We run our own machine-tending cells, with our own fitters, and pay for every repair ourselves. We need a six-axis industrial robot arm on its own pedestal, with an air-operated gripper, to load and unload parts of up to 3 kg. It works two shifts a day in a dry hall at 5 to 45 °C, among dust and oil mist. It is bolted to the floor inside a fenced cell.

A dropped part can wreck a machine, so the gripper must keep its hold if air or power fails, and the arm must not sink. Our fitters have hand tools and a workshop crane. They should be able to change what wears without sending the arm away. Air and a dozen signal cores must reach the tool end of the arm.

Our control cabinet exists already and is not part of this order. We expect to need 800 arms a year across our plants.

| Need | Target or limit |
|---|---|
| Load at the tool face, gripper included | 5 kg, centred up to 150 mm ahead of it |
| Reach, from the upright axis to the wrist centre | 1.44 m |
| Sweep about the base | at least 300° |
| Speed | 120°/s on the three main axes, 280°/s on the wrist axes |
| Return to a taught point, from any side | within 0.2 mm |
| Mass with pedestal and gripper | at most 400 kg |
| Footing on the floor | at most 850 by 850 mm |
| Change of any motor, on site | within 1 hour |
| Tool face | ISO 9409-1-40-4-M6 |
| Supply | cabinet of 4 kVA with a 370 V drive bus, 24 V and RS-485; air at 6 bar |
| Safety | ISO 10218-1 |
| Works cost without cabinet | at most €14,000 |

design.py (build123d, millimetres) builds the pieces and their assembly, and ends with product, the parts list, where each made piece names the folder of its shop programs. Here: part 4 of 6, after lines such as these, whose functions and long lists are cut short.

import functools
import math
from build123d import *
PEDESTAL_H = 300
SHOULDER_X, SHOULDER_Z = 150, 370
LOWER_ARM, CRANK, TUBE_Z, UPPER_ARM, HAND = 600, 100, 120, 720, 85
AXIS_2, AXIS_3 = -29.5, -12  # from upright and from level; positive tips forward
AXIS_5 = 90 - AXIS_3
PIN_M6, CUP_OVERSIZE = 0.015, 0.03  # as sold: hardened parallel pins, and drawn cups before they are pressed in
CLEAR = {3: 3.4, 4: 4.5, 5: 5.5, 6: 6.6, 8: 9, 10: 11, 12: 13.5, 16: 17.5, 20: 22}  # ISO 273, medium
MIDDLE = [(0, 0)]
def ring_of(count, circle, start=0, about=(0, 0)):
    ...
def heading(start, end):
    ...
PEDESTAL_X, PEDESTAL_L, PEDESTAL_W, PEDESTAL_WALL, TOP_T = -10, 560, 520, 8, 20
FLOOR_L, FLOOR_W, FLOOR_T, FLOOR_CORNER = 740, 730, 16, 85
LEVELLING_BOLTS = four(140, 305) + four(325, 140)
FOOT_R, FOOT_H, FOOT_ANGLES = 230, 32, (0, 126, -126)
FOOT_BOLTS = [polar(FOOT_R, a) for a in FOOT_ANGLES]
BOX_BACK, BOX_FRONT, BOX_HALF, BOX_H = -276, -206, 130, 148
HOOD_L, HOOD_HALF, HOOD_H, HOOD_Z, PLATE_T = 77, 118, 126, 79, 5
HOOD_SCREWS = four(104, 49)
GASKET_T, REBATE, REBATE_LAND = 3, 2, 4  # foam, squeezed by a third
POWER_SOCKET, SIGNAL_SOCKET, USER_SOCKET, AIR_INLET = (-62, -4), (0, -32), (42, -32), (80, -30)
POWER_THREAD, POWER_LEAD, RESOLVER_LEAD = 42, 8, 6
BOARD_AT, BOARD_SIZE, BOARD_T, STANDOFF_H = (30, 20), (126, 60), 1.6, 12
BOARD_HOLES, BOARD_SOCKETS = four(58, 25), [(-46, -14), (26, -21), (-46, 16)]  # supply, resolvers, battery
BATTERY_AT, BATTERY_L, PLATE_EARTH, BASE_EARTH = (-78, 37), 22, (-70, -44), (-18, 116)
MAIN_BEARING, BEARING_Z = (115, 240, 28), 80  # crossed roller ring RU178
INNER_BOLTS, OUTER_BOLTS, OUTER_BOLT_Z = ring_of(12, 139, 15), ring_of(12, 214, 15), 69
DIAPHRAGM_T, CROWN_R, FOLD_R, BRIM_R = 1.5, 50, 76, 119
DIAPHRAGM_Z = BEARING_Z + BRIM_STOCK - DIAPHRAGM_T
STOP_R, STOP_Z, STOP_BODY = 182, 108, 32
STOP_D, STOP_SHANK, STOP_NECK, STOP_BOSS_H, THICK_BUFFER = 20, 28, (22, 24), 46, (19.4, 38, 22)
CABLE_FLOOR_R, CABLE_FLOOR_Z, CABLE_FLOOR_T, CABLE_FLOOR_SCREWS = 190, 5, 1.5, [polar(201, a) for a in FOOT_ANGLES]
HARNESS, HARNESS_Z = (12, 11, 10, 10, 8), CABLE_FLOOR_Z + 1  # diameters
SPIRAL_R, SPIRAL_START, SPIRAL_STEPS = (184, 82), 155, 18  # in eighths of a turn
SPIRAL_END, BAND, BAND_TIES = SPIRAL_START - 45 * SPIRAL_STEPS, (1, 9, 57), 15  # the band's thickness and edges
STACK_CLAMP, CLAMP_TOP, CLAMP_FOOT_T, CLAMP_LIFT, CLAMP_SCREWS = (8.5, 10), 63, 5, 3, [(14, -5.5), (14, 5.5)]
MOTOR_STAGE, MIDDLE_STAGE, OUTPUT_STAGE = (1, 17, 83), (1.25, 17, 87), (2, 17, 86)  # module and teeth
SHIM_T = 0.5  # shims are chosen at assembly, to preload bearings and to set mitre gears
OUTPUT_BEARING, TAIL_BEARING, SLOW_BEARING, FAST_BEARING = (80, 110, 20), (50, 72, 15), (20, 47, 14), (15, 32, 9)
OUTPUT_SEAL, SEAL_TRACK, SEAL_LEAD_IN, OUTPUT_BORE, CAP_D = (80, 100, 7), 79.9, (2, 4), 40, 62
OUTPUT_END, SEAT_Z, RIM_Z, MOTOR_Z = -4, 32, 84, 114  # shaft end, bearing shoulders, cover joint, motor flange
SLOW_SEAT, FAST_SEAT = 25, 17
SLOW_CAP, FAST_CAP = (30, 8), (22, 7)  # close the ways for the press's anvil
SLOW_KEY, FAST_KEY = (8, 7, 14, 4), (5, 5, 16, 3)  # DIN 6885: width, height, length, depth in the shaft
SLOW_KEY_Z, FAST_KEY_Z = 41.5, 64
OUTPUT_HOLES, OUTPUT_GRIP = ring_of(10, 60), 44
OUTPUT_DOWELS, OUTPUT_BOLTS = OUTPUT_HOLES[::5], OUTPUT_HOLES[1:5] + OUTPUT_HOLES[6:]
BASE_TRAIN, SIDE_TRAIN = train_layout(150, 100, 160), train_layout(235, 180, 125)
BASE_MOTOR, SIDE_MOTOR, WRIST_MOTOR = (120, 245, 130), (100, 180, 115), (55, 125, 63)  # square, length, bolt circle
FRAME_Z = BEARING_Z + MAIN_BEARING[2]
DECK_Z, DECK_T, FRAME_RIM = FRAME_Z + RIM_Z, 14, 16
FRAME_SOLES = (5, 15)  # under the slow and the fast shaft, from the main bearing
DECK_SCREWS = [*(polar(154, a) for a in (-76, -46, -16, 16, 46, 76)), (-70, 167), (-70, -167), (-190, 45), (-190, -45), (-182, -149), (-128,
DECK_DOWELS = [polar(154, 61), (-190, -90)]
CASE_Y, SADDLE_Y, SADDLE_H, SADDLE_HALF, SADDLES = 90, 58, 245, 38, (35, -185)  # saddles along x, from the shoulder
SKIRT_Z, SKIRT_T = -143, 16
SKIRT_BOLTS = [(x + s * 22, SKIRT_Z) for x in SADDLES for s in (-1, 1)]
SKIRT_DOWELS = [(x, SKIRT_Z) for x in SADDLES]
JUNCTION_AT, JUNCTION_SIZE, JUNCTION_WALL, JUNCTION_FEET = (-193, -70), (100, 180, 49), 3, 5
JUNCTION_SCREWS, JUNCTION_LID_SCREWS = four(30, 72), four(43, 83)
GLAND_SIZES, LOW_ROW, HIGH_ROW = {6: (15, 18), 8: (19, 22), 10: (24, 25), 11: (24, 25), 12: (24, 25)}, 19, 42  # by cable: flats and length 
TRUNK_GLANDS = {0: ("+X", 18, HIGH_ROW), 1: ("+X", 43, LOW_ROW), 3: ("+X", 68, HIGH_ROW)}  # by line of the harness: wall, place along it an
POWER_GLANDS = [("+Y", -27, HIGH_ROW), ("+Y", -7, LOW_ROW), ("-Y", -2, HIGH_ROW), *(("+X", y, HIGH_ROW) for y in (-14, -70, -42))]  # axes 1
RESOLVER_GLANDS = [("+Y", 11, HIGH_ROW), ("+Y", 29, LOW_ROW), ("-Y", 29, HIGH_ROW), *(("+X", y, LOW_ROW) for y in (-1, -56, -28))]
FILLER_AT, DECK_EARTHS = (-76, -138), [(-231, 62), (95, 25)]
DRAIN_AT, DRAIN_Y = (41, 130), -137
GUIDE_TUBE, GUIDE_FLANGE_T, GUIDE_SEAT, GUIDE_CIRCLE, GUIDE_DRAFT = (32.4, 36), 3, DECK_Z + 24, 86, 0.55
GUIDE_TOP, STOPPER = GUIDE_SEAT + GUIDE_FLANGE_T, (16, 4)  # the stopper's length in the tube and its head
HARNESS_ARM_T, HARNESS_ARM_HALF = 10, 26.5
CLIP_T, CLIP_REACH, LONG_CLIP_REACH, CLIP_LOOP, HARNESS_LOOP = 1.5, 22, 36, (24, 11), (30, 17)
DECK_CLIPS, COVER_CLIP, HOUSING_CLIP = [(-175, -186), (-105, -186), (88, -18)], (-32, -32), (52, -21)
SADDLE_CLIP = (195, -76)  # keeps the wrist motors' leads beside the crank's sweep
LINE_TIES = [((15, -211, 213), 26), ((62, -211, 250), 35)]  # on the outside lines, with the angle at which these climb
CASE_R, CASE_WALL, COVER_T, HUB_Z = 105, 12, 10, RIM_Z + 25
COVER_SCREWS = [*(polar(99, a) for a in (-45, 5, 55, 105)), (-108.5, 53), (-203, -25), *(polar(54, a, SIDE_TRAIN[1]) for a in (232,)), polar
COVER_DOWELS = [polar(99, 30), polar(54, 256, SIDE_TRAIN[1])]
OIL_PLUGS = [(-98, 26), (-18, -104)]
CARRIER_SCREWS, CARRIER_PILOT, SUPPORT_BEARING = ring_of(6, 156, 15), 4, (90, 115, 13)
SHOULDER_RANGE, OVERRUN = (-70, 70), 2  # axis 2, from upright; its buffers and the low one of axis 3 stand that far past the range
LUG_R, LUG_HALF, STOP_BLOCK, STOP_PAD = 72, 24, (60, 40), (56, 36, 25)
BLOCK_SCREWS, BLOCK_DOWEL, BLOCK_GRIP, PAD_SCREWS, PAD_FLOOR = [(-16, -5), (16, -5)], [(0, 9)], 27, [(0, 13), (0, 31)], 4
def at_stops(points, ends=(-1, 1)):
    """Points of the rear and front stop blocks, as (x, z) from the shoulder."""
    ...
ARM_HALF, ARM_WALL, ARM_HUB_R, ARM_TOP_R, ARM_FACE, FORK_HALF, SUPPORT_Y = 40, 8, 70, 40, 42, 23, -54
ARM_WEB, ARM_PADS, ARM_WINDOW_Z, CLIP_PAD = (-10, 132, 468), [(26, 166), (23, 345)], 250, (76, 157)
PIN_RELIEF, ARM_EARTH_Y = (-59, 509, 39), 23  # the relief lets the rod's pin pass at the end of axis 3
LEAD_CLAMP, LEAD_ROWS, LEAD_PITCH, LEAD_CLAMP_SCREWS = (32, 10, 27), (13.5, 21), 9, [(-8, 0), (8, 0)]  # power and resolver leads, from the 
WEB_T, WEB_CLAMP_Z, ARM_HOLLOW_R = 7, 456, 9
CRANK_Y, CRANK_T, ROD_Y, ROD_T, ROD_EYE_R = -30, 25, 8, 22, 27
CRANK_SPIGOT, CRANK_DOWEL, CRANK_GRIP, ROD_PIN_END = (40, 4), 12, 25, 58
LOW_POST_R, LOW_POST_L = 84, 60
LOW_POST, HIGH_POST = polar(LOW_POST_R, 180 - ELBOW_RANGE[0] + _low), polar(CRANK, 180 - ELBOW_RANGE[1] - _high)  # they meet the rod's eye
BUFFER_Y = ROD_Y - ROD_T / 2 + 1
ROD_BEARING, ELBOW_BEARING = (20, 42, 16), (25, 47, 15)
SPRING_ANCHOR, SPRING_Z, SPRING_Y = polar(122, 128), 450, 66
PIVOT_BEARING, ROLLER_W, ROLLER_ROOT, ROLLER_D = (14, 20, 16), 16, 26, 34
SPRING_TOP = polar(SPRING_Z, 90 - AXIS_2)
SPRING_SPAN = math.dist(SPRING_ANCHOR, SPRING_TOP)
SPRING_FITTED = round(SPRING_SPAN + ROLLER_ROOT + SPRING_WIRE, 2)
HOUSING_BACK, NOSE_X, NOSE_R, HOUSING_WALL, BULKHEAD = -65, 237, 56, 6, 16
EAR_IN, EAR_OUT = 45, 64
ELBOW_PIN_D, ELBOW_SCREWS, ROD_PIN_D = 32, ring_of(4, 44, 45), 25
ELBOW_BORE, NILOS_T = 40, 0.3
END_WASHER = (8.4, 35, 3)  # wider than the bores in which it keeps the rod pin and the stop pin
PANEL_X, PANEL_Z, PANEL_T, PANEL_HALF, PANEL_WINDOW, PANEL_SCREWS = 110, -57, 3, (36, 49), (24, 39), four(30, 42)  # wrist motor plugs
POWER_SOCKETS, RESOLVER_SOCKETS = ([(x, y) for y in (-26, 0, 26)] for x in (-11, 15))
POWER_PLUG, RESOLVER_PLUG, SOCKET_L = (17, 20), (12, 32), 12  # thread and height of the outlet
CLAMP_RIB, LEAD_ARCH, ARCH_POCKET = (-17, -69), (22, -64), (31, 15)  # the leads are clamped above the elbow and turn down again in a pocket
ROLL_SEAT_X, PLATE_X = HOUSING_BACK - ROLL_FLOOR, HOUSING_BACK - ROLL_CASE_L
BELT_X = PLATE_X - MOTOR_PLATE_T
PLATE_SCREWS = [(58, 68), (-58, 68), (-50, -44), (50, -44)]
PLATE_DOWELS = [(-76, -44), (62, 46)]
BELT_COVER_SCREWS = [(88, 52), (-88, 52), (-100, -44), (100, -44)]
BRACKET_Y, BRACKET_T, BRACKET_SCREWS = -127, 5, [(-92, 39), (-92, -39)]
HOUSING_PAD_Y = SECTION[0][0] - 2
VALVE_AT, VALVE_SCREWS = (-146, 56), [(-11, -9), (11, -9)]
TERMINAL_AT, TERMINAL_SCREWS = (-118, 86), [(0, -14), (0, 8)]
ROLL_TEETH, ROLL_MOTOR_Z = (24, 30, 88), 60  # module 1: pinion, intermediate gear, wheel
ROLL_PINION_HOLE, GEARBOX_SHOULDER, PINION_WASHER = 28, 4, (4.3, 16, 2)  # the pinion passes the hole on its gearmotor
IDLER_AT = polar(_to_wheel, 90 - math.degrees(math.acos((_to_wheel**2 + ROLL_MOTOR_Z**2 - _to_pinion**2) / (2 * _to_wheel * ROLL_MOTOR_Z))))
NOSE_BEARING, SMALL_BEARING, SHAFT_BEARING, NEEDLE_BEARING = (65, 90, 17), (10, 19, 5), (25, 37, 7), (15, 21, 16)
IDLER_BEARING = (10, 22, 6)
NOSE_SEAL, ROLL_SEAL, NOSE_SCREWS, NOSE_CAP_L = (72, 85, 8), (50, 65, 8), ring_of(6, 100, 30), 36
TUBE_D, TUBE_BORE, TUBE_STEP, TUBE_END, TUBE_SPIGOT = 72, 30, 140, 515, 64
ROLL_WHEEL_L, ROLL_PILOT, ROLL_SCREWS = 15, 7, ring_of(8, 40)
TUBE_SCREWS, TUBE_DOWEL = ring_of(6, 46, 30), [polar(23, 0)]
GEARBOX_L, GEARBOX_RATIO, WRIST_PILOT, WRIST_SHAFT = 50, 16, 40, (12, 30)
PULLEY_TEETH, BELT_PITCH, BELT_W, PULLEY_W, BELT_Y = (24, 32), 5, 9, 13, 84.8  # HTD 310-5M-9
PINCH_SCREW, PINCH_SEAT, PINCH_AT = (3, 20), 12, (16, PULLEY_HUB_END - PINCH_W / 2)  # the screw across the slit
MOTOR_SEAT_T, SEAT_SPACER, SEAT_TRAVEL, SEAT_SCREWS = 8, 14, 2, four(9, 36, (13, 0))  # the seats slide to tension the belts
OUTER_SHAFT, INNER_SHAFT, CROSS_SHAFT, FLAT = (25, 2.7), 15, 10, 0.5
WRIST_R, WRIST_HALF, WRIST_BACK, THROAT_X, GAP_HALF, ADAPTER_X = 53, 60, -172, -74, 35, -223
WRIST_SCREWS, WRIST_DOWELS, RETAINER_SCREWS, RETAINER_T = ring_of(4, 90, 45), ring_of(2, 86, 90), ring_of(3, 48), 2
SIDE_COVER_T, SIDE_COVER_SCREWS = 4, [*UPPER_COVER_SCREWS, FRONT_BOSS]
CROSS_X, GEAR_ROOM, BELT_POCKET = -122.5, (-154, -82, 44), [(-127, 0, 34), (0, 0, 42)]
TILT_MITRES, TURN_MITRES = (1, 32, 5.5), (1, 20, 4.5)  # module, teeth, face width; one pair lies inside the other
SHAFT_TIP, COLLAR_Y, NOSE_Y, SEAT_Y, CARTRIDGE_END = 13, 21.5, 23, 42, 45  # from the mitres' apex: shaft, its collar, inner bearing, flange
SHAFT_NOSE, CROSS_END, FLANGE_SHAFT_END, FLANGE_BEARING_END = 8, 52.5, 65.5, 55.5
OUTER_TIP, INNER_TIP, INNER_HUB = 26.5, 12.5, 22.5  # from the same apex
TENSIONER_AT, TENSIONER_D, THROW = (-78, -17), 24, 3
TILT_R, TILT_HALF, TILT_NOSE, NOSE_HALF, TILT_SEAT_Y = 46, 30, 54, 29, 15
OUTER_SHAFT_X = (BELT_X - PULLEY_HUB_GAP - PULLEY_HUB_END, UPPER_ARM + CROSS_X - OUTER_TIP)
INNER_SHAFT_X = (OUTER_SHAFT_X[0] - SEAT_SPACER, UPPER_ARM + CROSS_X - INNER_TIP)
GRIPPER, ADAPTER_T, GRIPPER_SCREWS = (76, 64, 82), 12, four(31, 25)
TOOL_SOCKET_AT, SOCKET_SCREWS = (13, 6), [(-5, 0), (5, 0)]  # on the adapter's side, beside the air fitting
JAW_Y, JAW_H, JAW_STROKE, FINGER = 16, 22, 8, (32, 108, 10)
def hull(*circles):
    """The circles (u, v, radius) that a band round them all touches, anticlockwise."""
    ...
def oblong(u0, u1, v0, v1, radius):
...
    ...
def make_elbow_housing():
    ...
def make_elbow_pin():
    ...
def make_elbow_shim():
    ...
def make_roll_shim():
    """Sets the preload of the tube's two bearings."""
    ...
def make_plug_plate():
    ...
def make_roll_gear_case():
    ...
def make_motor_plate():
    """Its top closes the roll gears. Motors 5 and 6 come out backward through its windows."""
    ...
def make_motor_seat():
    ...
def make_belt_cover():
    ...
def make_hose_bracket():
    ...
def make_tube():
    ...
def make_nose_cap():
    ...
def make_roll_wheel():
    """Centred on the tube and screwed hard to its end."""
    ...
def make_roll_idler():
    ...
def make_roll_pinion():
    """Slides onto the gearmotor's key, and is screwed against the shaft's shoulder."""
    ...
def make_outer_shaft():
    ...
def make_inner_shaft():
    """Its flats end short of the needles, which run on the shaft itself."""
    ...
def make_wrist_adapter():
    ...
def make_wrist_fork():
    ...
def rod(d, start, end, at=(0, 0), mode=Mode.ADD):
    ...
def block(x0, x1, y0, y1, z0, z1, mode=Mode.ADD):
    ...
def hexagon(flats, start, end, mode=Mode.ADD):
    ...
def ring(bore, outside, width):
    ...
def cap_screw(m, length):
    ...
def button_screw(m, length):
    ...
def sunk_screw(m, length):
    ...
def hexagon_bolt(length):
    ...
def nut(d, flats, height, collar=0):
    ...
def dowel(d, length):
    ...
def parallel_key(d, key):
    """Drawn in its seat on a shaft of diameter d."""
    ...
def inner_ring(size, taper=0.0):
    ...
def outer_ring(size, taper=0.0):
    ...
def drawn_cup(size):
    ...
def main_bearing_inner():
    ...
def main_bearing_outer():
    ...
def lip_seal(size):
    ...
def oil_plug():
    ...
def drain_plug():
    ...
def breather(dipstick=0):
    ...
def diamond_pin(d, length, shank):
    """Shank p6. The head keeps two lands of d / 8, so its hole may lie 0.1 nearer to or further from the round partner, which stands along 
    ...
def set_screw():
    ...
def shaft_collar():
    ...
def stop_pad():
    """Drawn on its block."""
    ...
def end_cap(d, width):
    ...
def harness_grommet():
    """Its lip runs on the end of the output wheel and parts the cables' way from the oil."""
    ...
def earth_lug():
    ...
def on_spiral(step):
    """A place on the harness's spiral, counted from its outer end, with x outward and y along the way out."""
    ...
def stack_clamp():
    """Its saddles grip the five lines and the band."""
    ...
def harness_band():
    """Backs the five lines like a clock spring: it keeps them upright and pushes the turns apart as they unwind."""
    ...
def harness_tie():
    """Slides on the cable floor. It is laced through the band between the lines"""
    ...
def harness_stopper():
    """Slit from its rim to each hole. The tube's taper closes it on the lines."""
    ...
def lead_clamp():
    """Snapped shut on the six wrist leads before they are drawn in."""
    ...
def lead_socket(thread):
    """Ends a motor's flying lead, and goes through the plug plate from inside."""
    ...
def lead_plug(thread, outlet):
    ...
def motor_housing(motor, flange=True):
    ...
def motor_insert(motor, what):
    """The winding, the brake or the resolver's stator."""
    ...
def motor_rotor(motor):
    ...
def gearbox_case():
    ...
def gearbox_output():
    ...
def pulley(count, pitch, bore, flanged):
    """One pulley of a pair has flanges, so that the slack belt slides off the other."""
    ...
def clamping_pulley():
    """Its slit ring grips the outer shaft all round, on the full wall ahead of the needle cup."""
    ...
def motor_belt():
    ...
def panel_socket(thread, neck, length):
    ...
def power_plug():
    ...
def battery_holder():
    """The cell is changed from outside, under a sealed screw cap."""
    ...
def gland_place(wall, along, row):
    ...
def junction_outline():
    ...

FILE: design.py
@functools.cache
def junction_box():
    """A gland for each cable, with 6 mm or more between their corners."""
    floor, rim = JUNCTION_FEET + JUNCTION_WALL, JUNCTION_FEET + JUNCTION_SIZE[2]
    glands = [*((HARNESS[line], g) for line, g in TRUNK_GLANDS.items()), *((POWER_LEAD, g) for g in POWER_GLANDS), *((RESOLVER_LEAD, g) for g in RESOLVER_GLANDS)]
    with BuildPart() as part:
        add(pad(junction_outline(), JUNCTION_FEET, rim, draft=0))
        add(pad(grown(junction_outline(), -JUNCTION_WALL), floor, rim, draft=0), mode=Mode.SUBTRACT)
        for point in JUNCTION_SCREWS:
            rod(12, 0, floor, point)
            rod(CLEAR[5], 0, floor, point, Mode.SUBTRACT)
        for point in JUNCTION_LID_SCREWS:
            rod(10, floor, rim, point)
            rod(4, rim - 10, rim, point, Mode.SUBTRACT)
        for x in (-42, -16):
            block(x, x + 18, -60, 60, floor, floor + 18)  # 24 power terminals at 5 mm
        block(10, 24, -63, 63, floor, floor + 16)  # 36 resolver terminals at 3.5 mm, under a screen
        for d, gland in glands:
            flats, length = GLAND_SIZES[d]
            with BuildPart(mode=Mode.PRIVATE) as one:
                hexagon(flats, 0, length - 5)
                add(pad([(0, 0, flats / 2 - 1)], 0, length, 3, draft=0))
            add(gland_place(*gland) * one.part)
    return part.part


@functools.cache
def junction_lid():
    with BuildPart() as part:
        add(pad(junction_outline(), 0, JUNCTION_WALL, 1.5, draft=0))
        for point in JUNCTION_LID_SCREWS:
            rod(CLEAR[4], 0, JUNCTION_WALL, point, Mode.SUBTRACT)
    return part.part


@functools.cache
def air_valve():
    with BuildPart() as part:
        extrude(outline(oblong(-17, 17, -14, 14, 2)), 21)
        block(-17, 3, 13, 30, 1, 20)  # coil
        for point in VALVE_SCREWS:
            rod(CLEAR[4], 0, 21, point, Mode.SUBTRACT)
    return part.part


@functools.cache
def terminal_box():
    """Parts the user cable: two cores to the valve, twelve to the tool."""
    with BuildPart() as part:
        extrude(outline(oblong(-8, 40, -20, 20, 3)), 21)
        for point in TERMINAL_SCREWS:
            rod(CLEAR[4], 0, 21, point, Mode.SUBTRACT)
    return part.part


@functools.cache
def tool_socket():
    """Its body stands beside the gripper, where it clears the wrist fork at the end of axis 5."""
    with BuildPart() as part:
        block(-9.5, 9.5, -6, 5, 0, 3)
        block(-9.5, 9.5, -25, -5, 1, 17)
        rod(11, 17, 23, (0, -15))
        with Locations(*on("+X", 9.5, [(-15, 9)])):
            rod(14, 0, 6)
            rod(11, 1, 6, mode=Mode.SUBTRACT)
        for point in SOCKET_SCREWS:
            rod(CLEAR[3], 0, 3, point, Mode.SUBTRACT)
    return part.part


@functools.cache
def line_tie():
    """Binds the user cable to the air hose."""
    loop = hull((0, -5, HARNESS[2] / 2), (0, 5, HARNESS[4] / 2))
    with BuildPart() as part:
        add(pad(grown(loop, 1.8), -3.8, 3.8, axis="X", draft=0))
        block(-5, 5, -4, 4, 10, 17)
        add(pad(loop, -3.8, 3.8, axis="X", draft=0), mode=Mode.SUBTRACT)
    return part.part


@functools.cache
def cable_clip(m, reach, size=CLIP_LOOP):
    """A strap whose loop lies that far from its screw."""
    loop = oblong(reach - size[0] / 2, reach + size[0] / 2, CLIP_T, CLIP_T + size[1], 4.5)
    with BuildPart() as part:
        add(pad(grown(loop, CLIP_T), -m - 1, m + 1, axis="Y", draft=0))
        block(0, reach - 5, -m - 1, m + 1, 0, CLIP_T)
        rod(2 * m + 2, 0, CLIP_T)
        add(pad(loop, -m - 1, m + 1, axis="Y", draft=0), mode=Mode.SUBTRACT)
        rod(CLEAR[m], 0, CLIP_T, mode=Mode.SUBTRACT)
    return part.part


# ================================================================ places
def face(side, level, point=(0, 0)):
    return on(side, level, [point])[0]


def second_pin(side, level, points):
    """The place of the second of two points, with x toward the first."""
    first, second = (Vector(spot(side, level, p)) for p in points)
    return Plane(second, first - second, way(side)).location


def meshed(turn, count, mate, centre, mate_centre):
    """The turn of a gear's mate at which its gap meets that gear's tooth."""
    toward = heading(centre, mate_centre)
    return toward + 180 + 180 / mate + (toward - turn) * count / mate


def train(case, centres, turn):
    """The places of a main train's case, output wheel, slow shaft, fast shaft and rotor."""
    places, centre = [case, case * Rot(Z=turn)], (0, 0)
    for (_, pinion, wheel), following in zip((OUTPUT_STAGE, MIDDLE_STAGE, MOTOR_STAGE), centres):
        turn, centre = meshed(turn, wheel, pinion, centre, following), following
        places.append(case * Pos(*centre) * Rot(Z=turn))
    return places


BASE = Pos(Z=PEDESTAL_H)
FLOOR = Pos(X=PEDESTAL_X)
HOOD = BASE * face("+X", BOX_BACK - HOOD_L, (0, HOOD_Z))
SHOULDER = BASE * Pos(SHOULDER_X, 0, SHOULDER_Z)
ARM = SHOULDER * Rot(Y=AXIS_2)
CRANKED = SHOULDER * Rot(Y=AXIS_3)
ROD = CRANKED * Pos(-CRANK, ROD_Y) * Rot(Y=AXIS_2 - AXIS_3)
ELBOW = ARM * Pos(Z=LOWER_ARM) * Rot(Y=AXIS_3 - AXIS_2)
UPPER = ELBOW * Pos(Z=TUBE_Z)
WRIST = UPPER * Pos(X=UPPER_ARM)
TILT = WRIST * Rot(Y=AXIS_5)
FLANGE = TILT * face("+X", HAND) * Rot(Z=90)
BRACKET = UPPER * face("-Y", BRACKET_Y)
TERMINAL = BRACKET * Pos(*TERMINAL_AT, BRACKET_T)
TOOL_SOCKET = FLANGE * face("-X", -GRIPPER[0] / 2, TOOL_SOCKET_AT)
SIDES = ("-Y", "+Y")
CASES, OUTPUTS, SLOWS, FASTS, PINIONS = zip(train(BASE * Pos(Z=FRAME_Z), BASE_TRAIN, 0),
                                            train(SHOULDER * face("+Y", CASE_Y), handed(SIDE_TRAIN, -1), AXIS_2),
                                            train(SHOULDER * face("-Y", -CASE_Y), SIDE_TRAIN, -AXIS_3))
HANDED_CASES = [(CASES[1], -1), (CASES[2], 1)]
SLOW_CAPS, FAST_CAPS = ([CASES[0] * Pos(*BASE_TRAIN[k], FRAME_SOLES[k]), *(case * Pos(*handed(SIDE_TRAIN, hand)[k]) for case, hand in HANDED_CASES)] for k in (0, 1))
STOP_BLOCKS = [SHOULDER * face("-Y", CASE_Y, point) * Rot(Z=end * (SHOULDER_RANGE[1] + OVERRUN - 90)) for point, end in zip(at_stops(MIDDLE), (-1, 1))]
MOTORS = [case * Pos(*centre, MOTOR_Z) * Rot(Z=turn) for case, centre, turn in zip(CASES, (BASE_TRAIN[2], *handed(SIDE_TRAIN[2:], -1), SIDE_TRAIN[2]), (0, 180, -90))]
SPRING_LEAN = math.degrees(math.atan2(SPRING_TOP[0] - SPRING_ANCHOR[0], SPRING_TOP[1] - SPRING_ANCHOR[1]))
SPRING_FEET = [SHOULDER * Pos(SPRING_ANCHOR[0], sign(s) * SPRING_Y, SPRING_ANCHOR[1]) * Rot(Y=SPRING_LEAN) for s in SIDES]
SPRING_HEADS = [foot * Pos(Z=SPRING_SPAN) for foot in SPRING_FEET]
SPRINGS = [foot * Pos(Z=(SPRING_SPAN - SPRING_FITTED) / 2) for foot in SPRING_FEET]
PIVOTS = [*(SHOULDER * face(inward, -sign(inward) * CASE_Y, SPRING_ANCHOR) for inward in SIDES[::-1]), *(ARM * face(s, sign(s) * ARM_FACE, (0, SPRING_Z)) for s in SIDES)]
PIVOT_L = SPRING_Y + ROLLER_W / 2 - ARM_FACE + 0.5
IDLER_TURN = meshed(0, ROLL_TEETH[2], ROLL_TEETH[1], (0, 0), IDLER_AT)
PINION_TURN = meshed(IDLER_TURN, ROLL_TEETH[1], ROLL_TEETH[0], IDLER_AT, (0, ROLL_MOTOR_Z))
GEARBOX = UPPER * face("+X", HOUSING_BACK, (0, ROLL_MOTOR_Z))
GEARMOTOR = GEARBOX * Pos(Z=GEARBOX_L)
TILT_MOTOR = UPPER * face("+X", BELT_X, (-BELT_Y, 0))
TURN_MOTOR = UPPER * face("+X", BELT_X - SEAT_SPACER, (BELT_Y, 0)) * Rot(Z=180)
CARTRIDGES = [WRIST * face(side, 0, (x, 0)) for side, x in (("+Y", CROSS_X), ("-Y", CROSS_X), ("-Y", 0), ("+Y", 0))]  # the last is the reducer's seat
CROSS_SHAFTS = [p * Rot(Z=180 / size[1] - turn) for p, size, turn in zip(CARTRIDGES, (TILT_MITRES, TURN_MITRES, TURN_MITRES, TILT_MITRES), (0, 0, AXIS_5, 0))]
WRIST_SHAFTS = [*CROSS_SHAFTS, TILT * face("+X", 0)]
JAWS = [FLANGE * Rot(Z=turn) * Pos(0, JAW_Y, ADAPTER_T + GRIPPER[2]) for turn in (0, 180)]
OUTPUT_BEARINGS = [case * Pos(Z=SEAT_Z - OUTPUT_BEARING[2]) for case in CASES]
TAIL_BEARINGS = [*(case * face("-Z", RIM_Z + TAIL_BEARING[2]) for case in CASES), UPPER * face("-X", ROLL_SEAT_X + TAIL_BEARING[2])]
SLOW_BEARINGS = [shaft * Pos(Z=z) for shaft in SLOWS for z in (SEAT_Z - SLOW_BEARING[2], RIM_Z)]
FAST_BEARINGS = [shaft * Pos(Z=z) for shaft in FASTS for z in (SEAT_Z - FAST_BEARING[2], RIM_Z)]
ROD_BEARINGS = [ROD * face("+Y", -ROD_BEARING[2] / 2, (0, z)) for z in (0, LOWER_ARM)]
ELBOW_BEARINGS = [ELBOW * face(s, sign(s) * (ARM_FACE - ELBOW_BEARING[2])) for s in SIDES]
SHAFT_BEARINGS = [UPPER * face("-X", PLATE_X), WRIST * face("+X", WRIST_BACK), TILT * face("+Y", -TILT_HALF)]
IDLER_BEARINGS = [UPPER * face("+X", ROLL_SEAT_X, IDLER_AT), UPPER * face("-X", PLATE_X, IDLER_AT)]
SMALL_BEARINGS = [TILT * face("+X", NOSE_Y), TILT * face("+X", FLANGE_BEARING_END - SMALL_BEARING[2]),
                  *(p * Pos(Z=z) for p in CARTRIDGES for z in (NOSE_Y, CARTRIDGE_END - SMALL_BEARING[2]))]

CLIPS = [*(BASE * Pos(*p, DECK_Z + DECK_T) * Rot(Z=-90) for p in DECK_CLIPS[:2]), CASES[2] * Pos(*COVER_CLIP, HUB_Z), UPPER * face("-Y", HOUSING_PAD_Y, HOUSING_CLIP) * Rot(Z=-90)]
HARNESS_CLIPS = [BASE * Pos(*DECK_CLIPS[2], DECK_Z + DECK_T) * Rot(Z=-90), ARM * face("+X", CLIP_PAD[0], (-CLIP_REACH, CLIP_PAD[1])), BASE * Pos(*SADDLE_CLIP, SADDLE_H) * Rot(Z=90)]
TIES = [BASE * Pos(*p) * Rot(Y=-climb) for p, climb in LINE_TIES]
LONG_CLIP = PIVOTS[2] * Pos(Z=PIVOT_L + 2) * Rot(Z=180)
GUIDE, JUNCTION = BASE * Rot(Z=SPIRAL_END), BASE * Pos(*JUNCTION_AT, DECK_Z + DECK_T)
JUNCTION_LID = JUNCTION * Pos(Z=JUNCTION_FEET + JUNCTION_SIZE[2])
STACK_CLAMPS = [BASE * on_spiral(0), BASE * on_spiral(SPIRAL_STEPS) * Rot(Z=180)]
LEAD_CLAMPS = [ARM * face("+X", ARM_WEB[0] + WEB_T, (0, WEB_CLAMP_Z)), UPPER * face("+X", CLAMP_RIB[0], (0, CLAMP_RIB[1]))]
EARTHS = [HOOD * Pos(*PLATE_EARTH), BASE * face("-X", BOX_BACK, BASE_EARTH),
          *(BASE * Pos(*p, DECK_Z + DECK_T) * Rot(Z=turn) for p, turn in zip(DECK_EARTHS, (-90, 0))), ARM * face("+X", CLIP_PAD[0], (ARM_EARTH_Y, CLIP_PAD[1])) * Rot(Z=-90)]
PANEL = UPPER * face("-Z", PANEL_Z, (PANEL_X, 0))
PULLEYS = [UPPER * face("+X", OUTER_SHAFT_X[0]), UPPER * face("+X", INNER_SHAFT_X[0]),
           UPPER * face("+X", OUTER_SHAFT_X[0], (-BELT_Y, 0)) * Rot(Z=90), UPPER * face("+X", INNER_SHAFT_X[0], (BELT_Y, 0)) * Rot(Z=90)]
COLLAR = WRIST * face("-X", WRIST_BACK) * Rot(Z=180)
SET_SCREWS = [(INNER_SHAFT / 2 - FLAT, PULLEY_W / 2), (7.5, PULLEY_W / 2), (7.5, PULLEY_W / 2), (OUTER_SHAFT[0] / 2, 8)]  # tips: radius, z
TENSIONERS = [WRIST * face(s, sign(s) * SEAT_Y, TENSIONER_AT) for s in SIDES]
LID_Y = WRIST_HALF + SIDE_COVER_T
TAPER = 1.5  # of a tapered roller bearing's races, wide end toward +z

if __name__ == "__main__":
    assembly = Compound(children=[
        FLOOR * make_floor_plate(),  # Floor plate-1
        *[FLOOR * Rot(Z=a) * face("-Y", PEDESTAL_WALL - PEDESTAL_W / 2, (0, FLOOR_T)) * make_pedestal_side() for a in (0, 180)],  # Pedestal side
        *[FLOOR * Rot(Z=a) * face("-Y", PEDESTAL_WALL - PEDESTAL_L / 2, (0, FLOOR_T)) * make_pedestal_end() for a in (90, 270)],  # Pedestal end
        BASE * Pos(Z=-TOP_T) * make_pedestal_top(),  # Pedestal top-1
        *[FLOOR * p * hexagon_bolt(80) for p in on("+Z", 80, LEVELLING_BOLTS)],  # Levelling bolt
        *[BASE * p * make_locating_sleeve() for p in on("+Z", -4, FOOT_BOLTS[1:])],  # Locating sleeve
        BASE * make_base(),  # Base-1
        BASE * Pos(Z=CABLE_FLOOR_Z - CABLE_FLOOR_T) * make_cable_floor(),  # Cable floor-1
        *[BASE * p * button_screw(4, 10) for p in on("-Z", CABLE_FLOOR_Z - CABLE_FLOOR_T, CABLE_FLOOR_SCREWS)],  # Cable floor screw
        *[BASE * p * ring(17, 30, 3) for p in on("+Z", FOOT_H, FOOT_BOLTS)],  # Foot washer
        *[BASE * p * hexagon_bolt(55) for p in on("+Z", FOOT_H + 3, FOOT_BOLTS)],  # Foot bolt
        HOOD * make_connector_housing(),  # Connector housing-1
        *[HOOD * Pos(Z=z) * make_connector_gasket() for z in (REBATE - GASKET_T, HOOD_L - REBATE)],  # Connector gasket
        HOOD * Pos(Z=-PLATE_T) * make_connector_plate(),  # Connector plate-1
        *[HOOD * p * cap_screw(6, 90) for p in on("-Z", -PLATE_T, HOOD_SCREWS)],  # Connector plate screw
        HOOD * face("-Z", -PLATE_T, POWER_SOCKET) * panel_socket(POWER_THREAD, POWER_THREAD - 2, 88),  # Power socket-1
        HOOD * Pos(*POWER_SOCKET) * nut(POWER_THREAD, 48, 5),  # Power socket nut-1
        HOOD * face("-Z", -PLATE_T - 70, POWER_SOCKET) * power_plug(),  # Power plug-1
        *[HOOD * p * panel_socket(22, 20, 20) for p in on("-Z", -PLATE_T, [SIGNAL_SOCKET, USER_SOCKET])],  # Signal socket
        HOOD * face("-Z", -PLATE_T, AIR_INLET) * panel_socket(22, 15, 18),  # Air inlet-1
        *[HOOD * p * nut(22, 26, 5) for p in on("+Z", 0, [SIGNAL_SOCKET, USER_SOCKET, AIR_INLET, BATTERY_AT])],  # Socket nut
        *[HOOD * p * ring(3, 4.2, STANDOFF_H) for p in on("+Z", -PLATE_T, moved(BOARD_HOLES, BOARD_AT))],  # Standoff
        HOOD * Pos(*BOARD_AT, STANDOFF_H - PLATE_T) * make_measurement_board(),  # Measurement board-1
        *[HOOD * p * cap_screw(3, 8) for p in on("+Z", STANDOFF_H - PLATE_T + BOARD_T, moved(BOARD_HOLES, BOARD_AT))],  # Board screw
        HOOD * face("-Z", -PLATE_T, BATTERY_AT) * battery_holder(),  # Backup battery-1
        BASE * Pos(Z=BEARING_Z) * main_bearing_outer(),  # Main bearing outer ring-1
        BASE * Pos(Z=BEARING_Z) * main_bearing_inner(),  # Main bearing inner ring-1
        *[BASE * p * cap_screw(8, 30) for p in on("-Z", OUTER_BOLT_Z, OUTER_BOLTS) + on("-Z", BEARING_Z + 10, INNER_BOLTS)],  # Main bearing screw
        BASE * Pos(Z=DIAPHRAGM_Z) * make_diaphragm(),  # Diaphragm-1
        CASES[0] * Pos(Z=OUTPUT_END - DIAPHRAGM_T - 6) * make_clamp_ring(),  # Clamp ring-1
        *[CASES[0] * p * cap_screw(10, 25) for p in on("-Z", OUTPUT_END - DIAPHRAGM_T - 6, OUTPUT_BOLTS)],  # Diaphragm screw
        BASE * make_frame(),  # Frame-1
        BASE * make_deck(),  # Deck-1
        *[BASE * p * cap_screw(8, 20) for p in on("+Z", DECK_Z + DECK_T - 4, DECK_SCREWS)],  # Deck screw
        BASE * face("+Z", DECK_Z - 10, DECK_DOWELS[0]) * dowel(8, 20),  # Deck dowel-1
        BASE * second_pin("+Z", DECK_Z - 10, DECK_DOWELS) * diamond_pin(8, 20, 10),  # Deck diamond pin-1
        BASE * Pos(STOP_R, 0, STOP_Z) * make_stop_pin(),  # Stop pin-1
        BASE * Pos(STOP_R, 0, DECK_Z + STOP_BOSS_H) * ring(*END_WASHER),  # Stop pin washer-1
        BASE * Pos(STOP_R, 0, DECK_Z + STOP_BOSS_H + END_WASHER[2]) * button_screw(8, 20),  # Stop pin screw-1
        BASE * Pos(STOP_R, 0, STOP_Z) * ring(*THICK_BUFFER),  # Thick buffer-1
        JUNCTION * junction_box(),  # Junction box-1
        *[JUNCTION * p * cap_screw(5, 16) for p in on("+Z", JUNCTION_FEET + JUNCTION_WALL, JUNCTION_SCREWS)],  # Junction box screw
        JUNCTION_LID * junction_lid(),  # Junction box lid-1
        *[JUNCTION_LID * p * button_screw(4, 10) for p in on("+Z", JUNCTION_WALL, JUNCTION_LID_SCREWS)],  # Junction lid screw
        CASES[1] * make_arm_gear_case(),  # Arm gear case-1
        CASES[2] * make_crank_gear_case(),  # Crank gear case-1
        CASES[1] * make_arm_gear_cover(),  # Arm gear cover-1
        CASES[2] * make_crank_gear_cover(),  # Crank gear cover-1
        *[case * p * cap_screw(10, 35) for case, hand in HANDED_CASES for p in on("+Z", SKIRT_T, handed(SKIRT_BOLTS, hand))],  # Case screw
        *[case * face("+Z", -10, handed(SKIRT_DOWELS, hand)[0]) * dowel(8, 20) for case, hand in HANDED_CASES],  # Case dowel
        CASES[1] * second_pin("+Z", -10, handed(SKIRT_DOWELS, -1)) * diamond_pin(8, 20, 10),  # Case diamond pin-1
        *[case * p * cap_screw(6, 20) for case, hand in HANDED_CASES for p in on("+Z", RIM_Z + COVER_T, handed(COVER_SCREWS, hand))],  # Cover screw
        *[case * face("+Z", RIM_Z - 9, handed(COVER_DOWELS, hand)[0]) * dowel(6, 16) for case, hand in HANDED_CASES],  # Cover dowel
        *[case * second_pin("+Z", RIM_Z - 9, handed(COVER_DOWELS, hand)) * diamond_pin(6, 16, 9) for case, hand in HANDED_CASES],  # Cover diamond pin
        BASE * Pos(*FILLER_AT, DECK_Z + DECK_T - 2) * breather(35),  # Dipstick-1
        BASE * face("-Y", DRAIN_Y, DRAIN_AT) * drain_plug(),  # Drain plug-1
        *[case * face("+Z", RIM_Z + COVER_T, handed(OIL_PLUGS, hand)[0]) * breather() for case, hand in HANDED_CASES],  # Breather
        *[case * face("+Z", RIM_Z + COVER_T, handed(OIL_PLUGS, hand)[1]) * oil_plug() for case, hand in HANDED_CASES],  # Oil plug
        CASES[0] * Pos(Z=RIM_Z + TAIL_BEARING[2]) * harness_grommet(),  # Harness grommet-1
        GUIDE * make_guide_tube(),  # Guide tube-1
        *[GUIDE * p * button_screw(4, 12) for p in on("+Z", GUIDE_TOP, ring_of(3, GUIDE_CIRCLE))],  # Guide tube screw
        BASE * harness_stopper(),  # Harness stopper-1
        GUIDE * Pos(Z=CLAMP_TOP) * make_harness_arm(),  # Harness arm-1
        *[GUIDE * face(s, sign(s) * HARNESS_ARM_HALF, (0, CLAMP_TOP + HARNESS_ARM_T / 2)) * button_screw(4, 10) for s in SIDES],  # Harness arm screw
        *[p * stack_clamp() for p in STACK_CLAMPS],  # Harness clamp
        *[c * p * cap_screw(4, 12) for c in STACK_CLAMPS for p in on("-Z", CLAMP_TOP - CLAMP_FOOT_T, CLAMP_SCREWS)],  # Harness clamp screw
        BASE * harness_band(),  # Harness band-1
        *[BASE * on_spiral(k + 1) * harness_tie() for k in range(BAND_TIES)],  # Harness tie
        *[case * Pos(Z=RIM_Z + TAIL_BEARING[2] + 2) * end_cap(CAP_D, 8) for case in CASES[1:]],  # Sealing cap
        *[p * make_output_wheel() for p in OUTPUTS],  # Output wheel
        *[wheel * face("-Z", OUTPUT_END + 12, OUTPUT_DOWELS[0]) * dowel(8, 20) for wheel in OUTPUTS],  # Output dowel
        *[wheel * second_pin("-Z", OUTPUT_END + 12, OUTPUT_DOWELS) * diamond_pin(8, 20, 12) for wheel in OUTPUTS],  # Output diamond pin
        *[wheel * Pos(Z=RIM_Z + TAIL_BEARING[2] - 9) * end_cap(OUTPUT_BORE + 0.2, 7) for wheel in OUTPUTS[1:]],  # Bore cap
        *[case * Pos(Z=RIM_Z + TAIL_BEARING[2]) * ring(63, TAIL_BEARING[1] - 0.2, SHIM_T) for case in CASES],  # Output shim
        *[case * Pos(Z=CARRIER_PILOT + 0.5) * lip_seal((SEAL_TRACK, *OUTPUT_SEAL[1:])) for case in CASES],  # Output seal
        *[p * inner_ring(OUTPUT_BEARING, TAPER) for p in OUTPUT_BEARINGS],  # Output bearing inner ring
        *[p * outer_ring(OUTPUT_BEARING, TAPER) for p in OUTPUT_BEARINGS],  # Output bearing outer ring
        *[p * inner_ring(TAIL_BEARING, TAPER) for p in TAIL_BEARINGS],  # Tail bearing inner ring
        *[p * outer_ring(TAIL_BEARING, TAPER) for p in TAIL_BEARINGS],  # Tail bearing outer ring
        *[p * make_slow_shaft() for p in SLOWS],  # Slow shaft
        *[p * make_middle_wheel() for p in SLOWS],  # Middle wheel
        *[p * Pos(Z=SLOW_KEY_Z) * parallel_key(SLOW_SEAT, SLOW_KEY) for p in SLOWS],  # Slow shaft key
        *[p * inner_ring(SLOW_BEARING) for p in SLOW_BEARINGS],  # Slow bearing inner ring
        *[p * outer_ring(SLOW_BEARING) for p in SLOW_BEARINGS],  # Slow bearing outer ring
        *[p * make_fast_shaft() for p in FASTS],  # Fast shaft
        *[p * make_first_wheel() for p in FASTS],  # First wheel
        *[p * Pos(Z=FAST_KEY_Z) * parallel_key(FAST_SEAT, FAST_KEY) for p in FASTS],  # Fast shaft key
        *[p * inner_ring(FAST_BEARING) for p in FAST_BEARINGS],  # Fast bearing inner ring
        *[p * outer_ring(FAST_BEARING) for p in FAST_BEARINGS],  # Fast bearing outer ring
        *[p * end_cap(*SLOW_CAP) for p in SLOW_CAPS],  # Slow shaft cap
        *[p * end_cap(*FAST_CAP) for p in FAST_CAPS],  # Fast shaft cap
        MOTORS[0] * motor_housing(BASE_MOTOR),  # Base motor housing-1
        MOTORS[0] * motor_insert(BASE_MOTOR, "winding"),  # Base motor stator-1
        MOTORS[0] * motor_insert(BASE_MOTOR, "brake"),  # Base motor brake-1
        MOTORS[0] * motor_insert(BASE_MOTOR, "resolver"),  # Base motor resolver-1
        PINIONS[0] * Pos(Z=MOTOR_Z) * motor_rotor(BASE_MOTOR),  # Base motor rotor-1
        *[p * motor_housing(SIDE_MOTOR) for p in MOTORS[1:]],  # Shoulder motor housing
        *[p * motor_insert(SIDE_MOTOR, "winding") for p in MOTORS[1:]],  # Shoulder motor stator
        *[p * motor_insert(SIDE_MOTOR, "brake") for p in MOTORS[1:]],  # Shoulder motor brake
        *[p * motor_insert(SIDE_MOTOR, "resolver") for p in MOTORS[1:]],  # Shoulder motor resolver
        *[p * Pos(Z=MOTOR_Z) * motor_rotor(SIDE_MOTOR) for p in PINIONS[1:]],  # Shoulder motor rotor
        *[p * Pos(Z=-2.95) * Torus(39.4, 1) for p in MOTORS],  # Motor O-ring
        *[m * p * cap_screw(8, 20) for m, size in zip(MOTORS, (BASE_MOTOR, SIDE_MOTOR, SIDE_MOTOR)) for p in on("+Z", 10, ring_of(4, size[2], 45))],  # Motor screw
        ARM * make_lower_arm(),  # Lower arm-1
        *[wheel * p * cap_screw(10, 60) for wheel in OUTPUTS[1:] for p in on("-Z", OUTPUT_END - OUTPUT_GRIP, OUTPUT_BOLTS)],  # Output screw
        *[p * make_stop_block() for p in STOP_BLOCKS],  # Stop block
        *[b * p * cap_screw(12, 45) for b in STOP_BLOCKS for p in on("+Z", BLOCK_GRIP, BLOCK_SCREWS)],  # Stop block screw
        *[p * Pos(*BLOCK_DOWEL[0], -16) * dowel(12, 32) for p in STOP_BLOCKS],  # Stop block dowel
        *[p * stop_pad() for p in STOP_BLOCKS],  # Stop buffer
        *[b * p * cap_screw(5, 12) for b in STOP_BLOCKS for p in on("-Y", -STOP_BLOCK[1] / 2 - PAD_FLOOR, PAD_SCREWS)],  # Stop buffer screw
        ARM * face("+Y", BUFFER_Y, LOW_POST) * dowel(STOP_D + PIN_M6, LOW_POST_L),  # Low stop post-1
        ARM * face("-Y", ARM_HALF, HIGH_POST) * dowel(STOP_D + PIN_M6, 2 * ARM_HALF),  # High stop post-1
        *[ARM * p * ring(*THICK_BUFFER) for p in on("+Y", BUFFER_Y, [LOW_POST, HIGH_POST])],  # Thick buffer
        CASES[2] * face("-Z", 0) * make_bearing_carrier(),  # Bearing carrier-1
        *[CASES[2] * p * cap_screw(6, 20) for p in on("-Z", -7, CARRIER_SCREWS)],  # Carrier screw
        ARM * face("+Y", SUPPORT_Y) * inner_ring(SUPPORT_BEARING),  # Support bearing inner ring-1
        ARM * face("+Y", SUPPORT_Y) * outer_ring(SUPPORT_BEARING),  # Support bearing outer ring-1
        OUTPUTS[2] * face("-Z", OUTPUT_END) * make_crank_shaft(),  # Crank shaft-1
        CRANKED * face("+Y", CRANK_Y) * make_crank(),  # Crank-1
        CRANKED * second_pin("+Y", CRANK_Y - 16, OUTPUT_DOWELS) * diamond_pin(CRANK_DOWEL, 28, 16),  # Crank diamond pin-1
        CRANKED * face("-Y", CRANK_Y - CRANK_GRIP) * cap_screw(20, 50),  # Crank bolt-1
        CRANKED * face("+Y", 0, (-CRANK, 0)) * make_crank_pin(),  # Crank pin-1
        ROD * face("+Y", ROD_BEARING[2] / 2) * ring(8.4, 24, 2),  # Rod washer-1
        ROD * face("+Y", ROD_BEARING[2] / 2 + 2) * button_screw(8, 20),  # Crank pin screw-1
        ROD * make_parallel_rod(),  # Parallel rod-1
        *[p * inner_ring(ROD_BEARING) for p in ROD_BEARINGS],  # Rod bearing inner ring
        *[p * outer_ring(ROD_BEARING) for p in ROD_BEARINGS],  # Rod bearing outer ring
        ELBOW * face("+Y", 0, (-CRANK, 0)) * make_rod_pin(),  # Rod pin-1
        ELBOW * face("+Y", 0, (-CRANK, 0)) * make_rod_pin_sleeve(),  # Rod pin sleeve-1
        ELBOW * face("+Y", EAR_OUT + 1, (-CRANK, 0)) * ring(*END_WASHER),  # Rod pin washer-1
        ELBOW * face("+Y", EAR_OUT + 1 + END_WASHER[2], (-CRANK, 0)) * cap_screw(8, 20),  # Rod pin screw-1
        *[p * make_balancing_spring() for p in SPRINGS],  # Balancing spring
        *[p * face("+Y", 0) * make_spring_roller() for p in SPRING_FEET + SPRING_HEADS],  # Spring roller
        *[p * face("+Y", -PIVOT_BEARING[2] / 2) * drawn_cup(PIVOT_BEARING) for p in SPRING_FEET + SPRING_HEADS],  # Pivot bearing
        *[p * make_pivot_sleeve() for p in PIVOTS],  # Pivot sleeve
        *[p * Pos(Z=PIVOT_L) * ring(8.4, 24, 2) for p in PIVOTS],  # Pivot washer
        *[p * Pos(Z=PIVOT_L + 2) * nut(8, 13, 6.8, 2.4) for p in PIVOTS[:2]],  # Pivot nut
        *[p * face("-Z", -SKIRT_T) * cap_screw(8, 60) for p in PIVOTS[:2]],  # Lower pivot screw
        *[p * cap_screw(8, 50) for p in (LONG_CLIP * Pos(Z=CLIP_T), PIVOTS[3] * Pos(Z=PIVOT_L + 2))],  # Upper pivot screw
        LONG_CLIP * cable_clip(8, LONG_CLIP_REACH),  # Long cable clip-1
        *[p * cable_clip(5, CLIP_REACH) for p in CLIPS],  # Cable clip
        *[p * line_tie() for p in TIES],  # Line tie
        *[p * cable_clip(5, CLIP_REACH, HARNESS_LOOP) for p in HARNESS_CLIPS],  # Harness clip
        *[p * lead_clamp() for p in LEAD_CLAMPS],  # Lead clamp
        *[LEAD_CLAMPS[0] * p * sunk_screw(4, 12) for p in on("-Z", -WEB_T, LEAD_CLAMP_SCREWS)],  # Web clamp screw
        *[LEAD_CLAMPS[1] * p * button_screw(4, 12) for p in on("-Z", -WEB_T, LEAD_CLAMP_SCREWS)],  # Lead clamp screw
        *[p * Pos(Z=CLIP_T) * cap_screw(5, 8) for p in CLIPS + HARNESS_CLIPS],  # Clip screw
        *[p * earth_lug() for p in EARTHS],  # Earth lug
        *[p * Pos(Z=1) * cap_screw(5, 6) for p in EARTHS],  # Earth screw
        UPPER * make_elbow_housing(),  # Elbow housing-1
        PANEL * make_plug_plate(),  # Plug plate-1
        *[PANEL * p * cap_screw(4, 10) for p in on("+Z", PANEL_T, PANEL_SCREWS)],  # Plug plate screw
        *[PANEL * p * lead_socket(POWER_PLUG[0]) for p in on("+Z", PANEL_T, POWER_SOCKETS)],  # Motor lead socket
        *[PANEL * p * nut(POWER_PLUG[0], 20, 4) for p in on("+Z", PANEL_T, POWER_SOCKETS)],  # Motor lead socket nut
        *[PANEL * p * lead_plug(*POWER_PLUG) for p in on("+Z", PANEL_T, POWER_SOCKETS)],  # Motor lead plug
        *[PANEL * p * lead_socket(RESOLVER_PLUG[0]) for p in on("+Z", PANEL_T, RESOLVER_SOCKETS)],  # Resolver socket
        *[PANEL * p * nut(RESOLVER_PLUG[0], 15, 4) for p in on("+Z", PANEL_T, RESOLVER_SOCKETS)],  # Resolver socket nut
        *[PANEL * p * lead_plug(*RESOLVER_PLUG) for p in on("+Z", PANEL_T, RESOLVER_SOCKETS)],  # Resolver plug
        *[ELBOW * face(s, sign(s) * EAR_OUT) * make_elbow_shim() for s in SIDES],  # Elbow shim
        *[ELBOW * face(s, sign(s) * ARM_FACE) * ring(ELBOW_BEARING[0] + 0.1, ELBOW_BEARING[1] - 1, NILOS_T) for s in SIDES],  # Elbow Nilos ring
        *[p * face("-Z", -0.5) * end_cap(ELBOW_BORE, 7) for p in ELBOW_BEARINGS],  # Elbow end cap

        *[ELBOW * face(s, 0) * make_elbow_pin() for s in SIDES],  # Elbow pin
        *[ELBOW * p * cap_screw(5, 16) for s in SIDES for p in on(s, sign(s) * (EAR_OUT + SHIM_T + 6), ELBOW_SCREWS)],  # Elbow pin screw
        *[p * inner_ring(ELBOW_BEARING, TAPER) for p in ELBOW_BEARINGS],  # Elbow bearing inner ring
        *[p * outer_ring(ELBOW_BEARING, TAPER) for p in ELBOW_BEARINGS],  # Elbow bearing outer ring
        UPPER * make_roll_gear_case(),  # Roll gear case-1
        UPPER * face("+X", BELT_X) * make_motor_plate(),  # Motor plate-1
        *[UPPER * p * cap_screw(6, 75) for p in on("-X", BELT_X, PLATE_SCREWS)],  # Motor plate screw
        *[UPPER * face("-X", x + 9, PLATE_DOWELS[0]) * dowel(6, 16) for x in (HOUSING_BACK, PLATE_X)],  # Motor plate dowel
        *[UPPER * second_pin("-X", x + 9, PLATE_DOWELS) * diamond_pin(6, 16, 9) for x in (HOUSING_BACK, PLATE_X)],  # Motor plate diamond pin
        UPPER * make_belt_cover(),  # Belt cover-1
        *[UPPER * p * cap_screw(5, 40) for p in on("-X", BELT_X - 32, BELT_COVER_SCREWS)],  # Belt cover screw
        BRACKET * make_hose_bracket(),  # Hose bracket-1
        *[BRACKET * p * ring(6.5, 10.8, 1.8) for p in on("+Z", BRACKET_T, BRACKET_SCREWS)],  # Bracket lock washer
        *[BRACKET * p * cap_screw(6, 20) for p in on("+Z", BRACKET_T + 1.8, BRACKET_SCREWS)],  # Bracket screw
        BRACKET * Pos(*VALVE_AT, BRACKET_T) * air_valve(),  # Air valve-1
        *[BRACKET * p * cap_screw(4, 25) for p in on("+Z", BRACKET_T + 21, moved(VALVE_SCREWS, VALVE_AT))],  # Valve screw
        TERMINAL * terminal_box(),  # Terminal box-1
        *[TERMINAL * p * cap_screw(4, 25) for p in on("+Z", 21, TERMINAL_SCREWS)],  # Terminal box screw
        GEARBOX * gearbox_case(),  # Gearmotor gearbox-1
        GEARBOX * Rot(Z=PINION_TURN) * gearbox_output(),  # Gearmotor output-1
        GEARMOTOR * motor_housing(WRIST_MOTOR, False),  # Gearmotor housing-1
        GEARMOTOR * motor_insert(WRIST_MOTOR, "winding"),  # Gearmotor stator-1
        GEARMOTOR * motor_insert(WRIST_MOTOR, "brake"),  # Gearmotor brake-1
        GEARMOTOR * motor_insert(WRIST_MOTOR, "resolver"),  # Gearmotor resolver-1
        GEARMOTOR * motor_rotor(WRIST_MOTOR),  # Gearmotor rotor-1
        TILT_MOTOR * motor_housing(WRIST_MOTOR),  # Tilt motor housing-1
        TILT_MOTOR * motor_insert(WRIST_MOTOR, "winding"),  # Tilt motor stator-1
        TILT_MOTOR * motor_insert(WRIST_MOTOR, "brake"),  # Tilt motor brake-1
        TILT_MOTOR * motor_insert(WRIST_MOTOR, "resolver"),  # Tilt motor resolver-1
        TILT_MOTOR * Rot(Z=90) * motor_rotor(WRIST_MOTOR),  # Tilt motor rotor-1
        TURN_MOTOR * motor_housing(WRIST_MOTOR),  # Turn motor housing-1
        TURN_MOTOR * motor_insert(WRIST_MOTOR, "winding"),  # Turn motor stator-1
        TURN_MOTOR * motor_insert(WRIST_MOTOR, "brake"),  # Turn motor brake-1
        TURN_MOTOR * motor_insert(WRIST_MOTOR, "resolver"),  # Turn motor resolver-1
        TURN_MOTOR * Rot(Z=-90) * motor_rotor(WRIST_MOTOR),  # Turn motor rotor-1
        *[m * p * cap_screw(4, 12) for m in (GEARBOX, TILT_MOTOR, TURN_MOTOR) for p in on("+Z", 5, ring_of(4, WRIST_MOTOR[2], 45))],  # Wrist motor screw
        *[m * Pos(Z=-MOTOR_SEAT_T) * make_motor_seat() for m in (TILT_MOTOR, TURN_MOTOR)],  # Motor seat
        *[TILT_MOTOR * p * cap_screw(5, 16) for p in on("-Z", -MOTOR_SEAT_T, SEAT_SCREWS)],  # Seat screw
        *[TURN_MOTOR * p * cap_screw(5, 30) for p in on("-Z", -MOTOR_SEAT_T, SEAT_SCREWS)],  # Long seat screw
        *[TURN_MOTOR * p * ring(5.3, 12, SEAT_SPACER) for p in on("+Z", 0, SEAT_SCREWS)],  # Seat spacer
        UPPER * face("+X", 0) * make_tube(),  # Tube-1
        UPPER * face("+X", NOSE_X - NOSE_BEARING[2]) * inner_ring(NOSE_BEARING, TAPER),  # Nose bearing inner ring-1
        UPPER * face("+X", NOSE_X - NOSE_BEARING[2]) * outer_ring(NOSE_BEARING, TAPER),  # Nose bearing outer ring-1
        UPPER * face("+X", NOSE_X) * make_nose_cap(),  # Nose cap-1
        UPPER * face("-X", NOSE_X + NOSE_SEAL[2] + 0.5) * lip_seal(NOSE_SEAL),  # Nose seal-1
        *[UPPER * p * cap_screw(4, 16) for p in on("+X", NOSE_X + 8, NOSE_SCREWS)],  # Nose cap screw
        UPPER * face("-X", HOUSING_BACK - 0.5) * lip_seal(ROLL_SEAL),  # Roll seal-1
        UPPER * face("+X", ROLL_SEAT_X) * make_roll_wheel(),  # Roll wheel-1
        UPPER * face("+X", ROLL_SEAT_X - ROLL_PILOT) * make_roll_shim(),  # Roll shim-1
        *[UPPER * p * cap_screw(5, 20) for p in on("-X", ROLL_SEAT_X - ROLL_WHEEL_L, ROLL_SCREWS)],  # Roll wheel screw
        UPPER * face("+X", ROLL_SEAT_X, IDLER_AT) * Rot(Z=IDLER_TURN) * make_roll_idler(),  # Roll idler-1
        *[p * inner_ring(IDLER_BEARING) for p in IDLER_BEARINGS],  # Idler bearing inner ring
        *[p * outer_ring(IDLER_BEARING) for p in IDLER_BEARINGS],  # Idler bearing outer ring
        UPPER * face("+X", ROLL_SEAT_X, (0, ROLL_MOTOR_Z)) * Rot(Z=PINION_TURN) * make_roll_pinion(),  # Roll pinion-1
        UPPER * face("-X", ROLL_SEAT_X - ROLL_WHEEL_L - 1, (0, ROLL_MOTOR_Z)) * ring(*PINION_WASHER),  # Pinion washer-1
        UPPER * face("-X", ROLL_SEAT_X - ROLL_WHEEL_L - 1 - PINION_WASHER[2], (0, ROLL_MOTOR_Z)) * cap_screw(4, 20),  # Pinion screw-1
        PULLEYS[2] * pulley(PULLEY_TEETH[0], BELT_PITCH, WRIST_SHAFT[0], True),  # Tilt motor pulley-1
        PULLEYS[3] * pulley(PULLEY_TEETH[0], BELT_PITCH, WRIST_SHAFT[0], True),  # Turn motor pulley-1
        PULLEYS[0] * clamping_pulley(),  # Outer shaft pulley-1
        PULLEYS[0] * face("+X", PINCH_SEAT, PINCH_AT) * cap_screw(*PINCH_SCREW),  # Pulley clamp screw-1
        PULLEYS[1] * pulley(PULLEY_TEETH[1], BELT_PITCH, INNER_SHAFT, False),  # Inner shaft pulley-1
        COLLAR * shaft_collar(),  # Shaft collar-1
        *[p * face("+X", tip + 6, (0, z)) * set_screw() for p, (tip, z) in zip([*PULLEYS[1:], COLLAR], SET_SCREWS)],  # Set screw
        PULLEYS[1] * Pos(Z=PULLEY_W) * ring(INNER_SHAFT + 0.1, 28, 1),  # Thrust washer-1
        WRIST * face("-X", CROSS_X - INNER_HUB) * ring(INNER_SHAFT + 0.1, 21, 1),  # Small thrust washer-1
        UPPER * face("+X", OUTER_SHAFT_X[0] + 2 + BELT_W) * Rot(Y=180) * motor_belt(),  # Toothed belt-1
        UPPER * face("+X", INNER_SHAFT_X[0] + 2) * motor_belt(),  # Toothed belt-2
        UPPER * face("+X", OUTER_SHAFT_X[0]) * make_outer_shaft(),  # Outer shaft-1
        UPPER * face("+X", INNER_SHAFT_X[0]) * make_inner_shaft(),  # Inner shaft-1
        *[UPPER * face(s, x) * drawn_cup(NEEDLE_BEARING) for s, x in zip(("+X", "-X"), OUTER_SHAFT_X)],  # Needle bearing
        *[p * inner_ring(SHAFT_BEARING) for p in SHAFT_BEARINGS],  # Shaft bearing inner ring
        *[p * outer_ring(SHAFT_BEARING) for p in SHAFT_BEARINGS],  # Shaft bearing outer ring
        *[p * inner_ring(SMALL_BEARING) for p in SMALL_BEARINGS],  # Small bearing inner ring
        *[p * outer_ring(SMALL_BEARING) for p in SMALL_BEARINGS],  # Small bearing outer ring
        WRIST * face("+X", 0) * make_wrist_adapter(),  # Wrist adapter-1
        *[UPPER * p * cap_screw(6, 20) for p in on("+X", TUBE_END + 10, TUBE_SCREWS)],  # Adapter screw
        *[WRIST * p * cap_screw(6, 20) for p in on("-X", WRIST_BACK - 10, WRIST_SCREWS)],  # Wrist screw
        UPPER * face("+X", TUBE_END - 9, TUBE_DOWEL[0]) * dowel(6, 16),  # Wrist dowel-1
        WRIST * face("-X", WRIST_BACK + 9, WRIST_DOWELS[0]) * dowel(6, 16),  # Wrist dowel-2
        WRIST * second_pin("-X", WRIST_BACK + 9, WRIST_DOWELS) * diamond_pin(6, 16, 9),  # Wrist diamond pin-1
        WRIST * make_wrist_fork(),  # Wrist fork-1
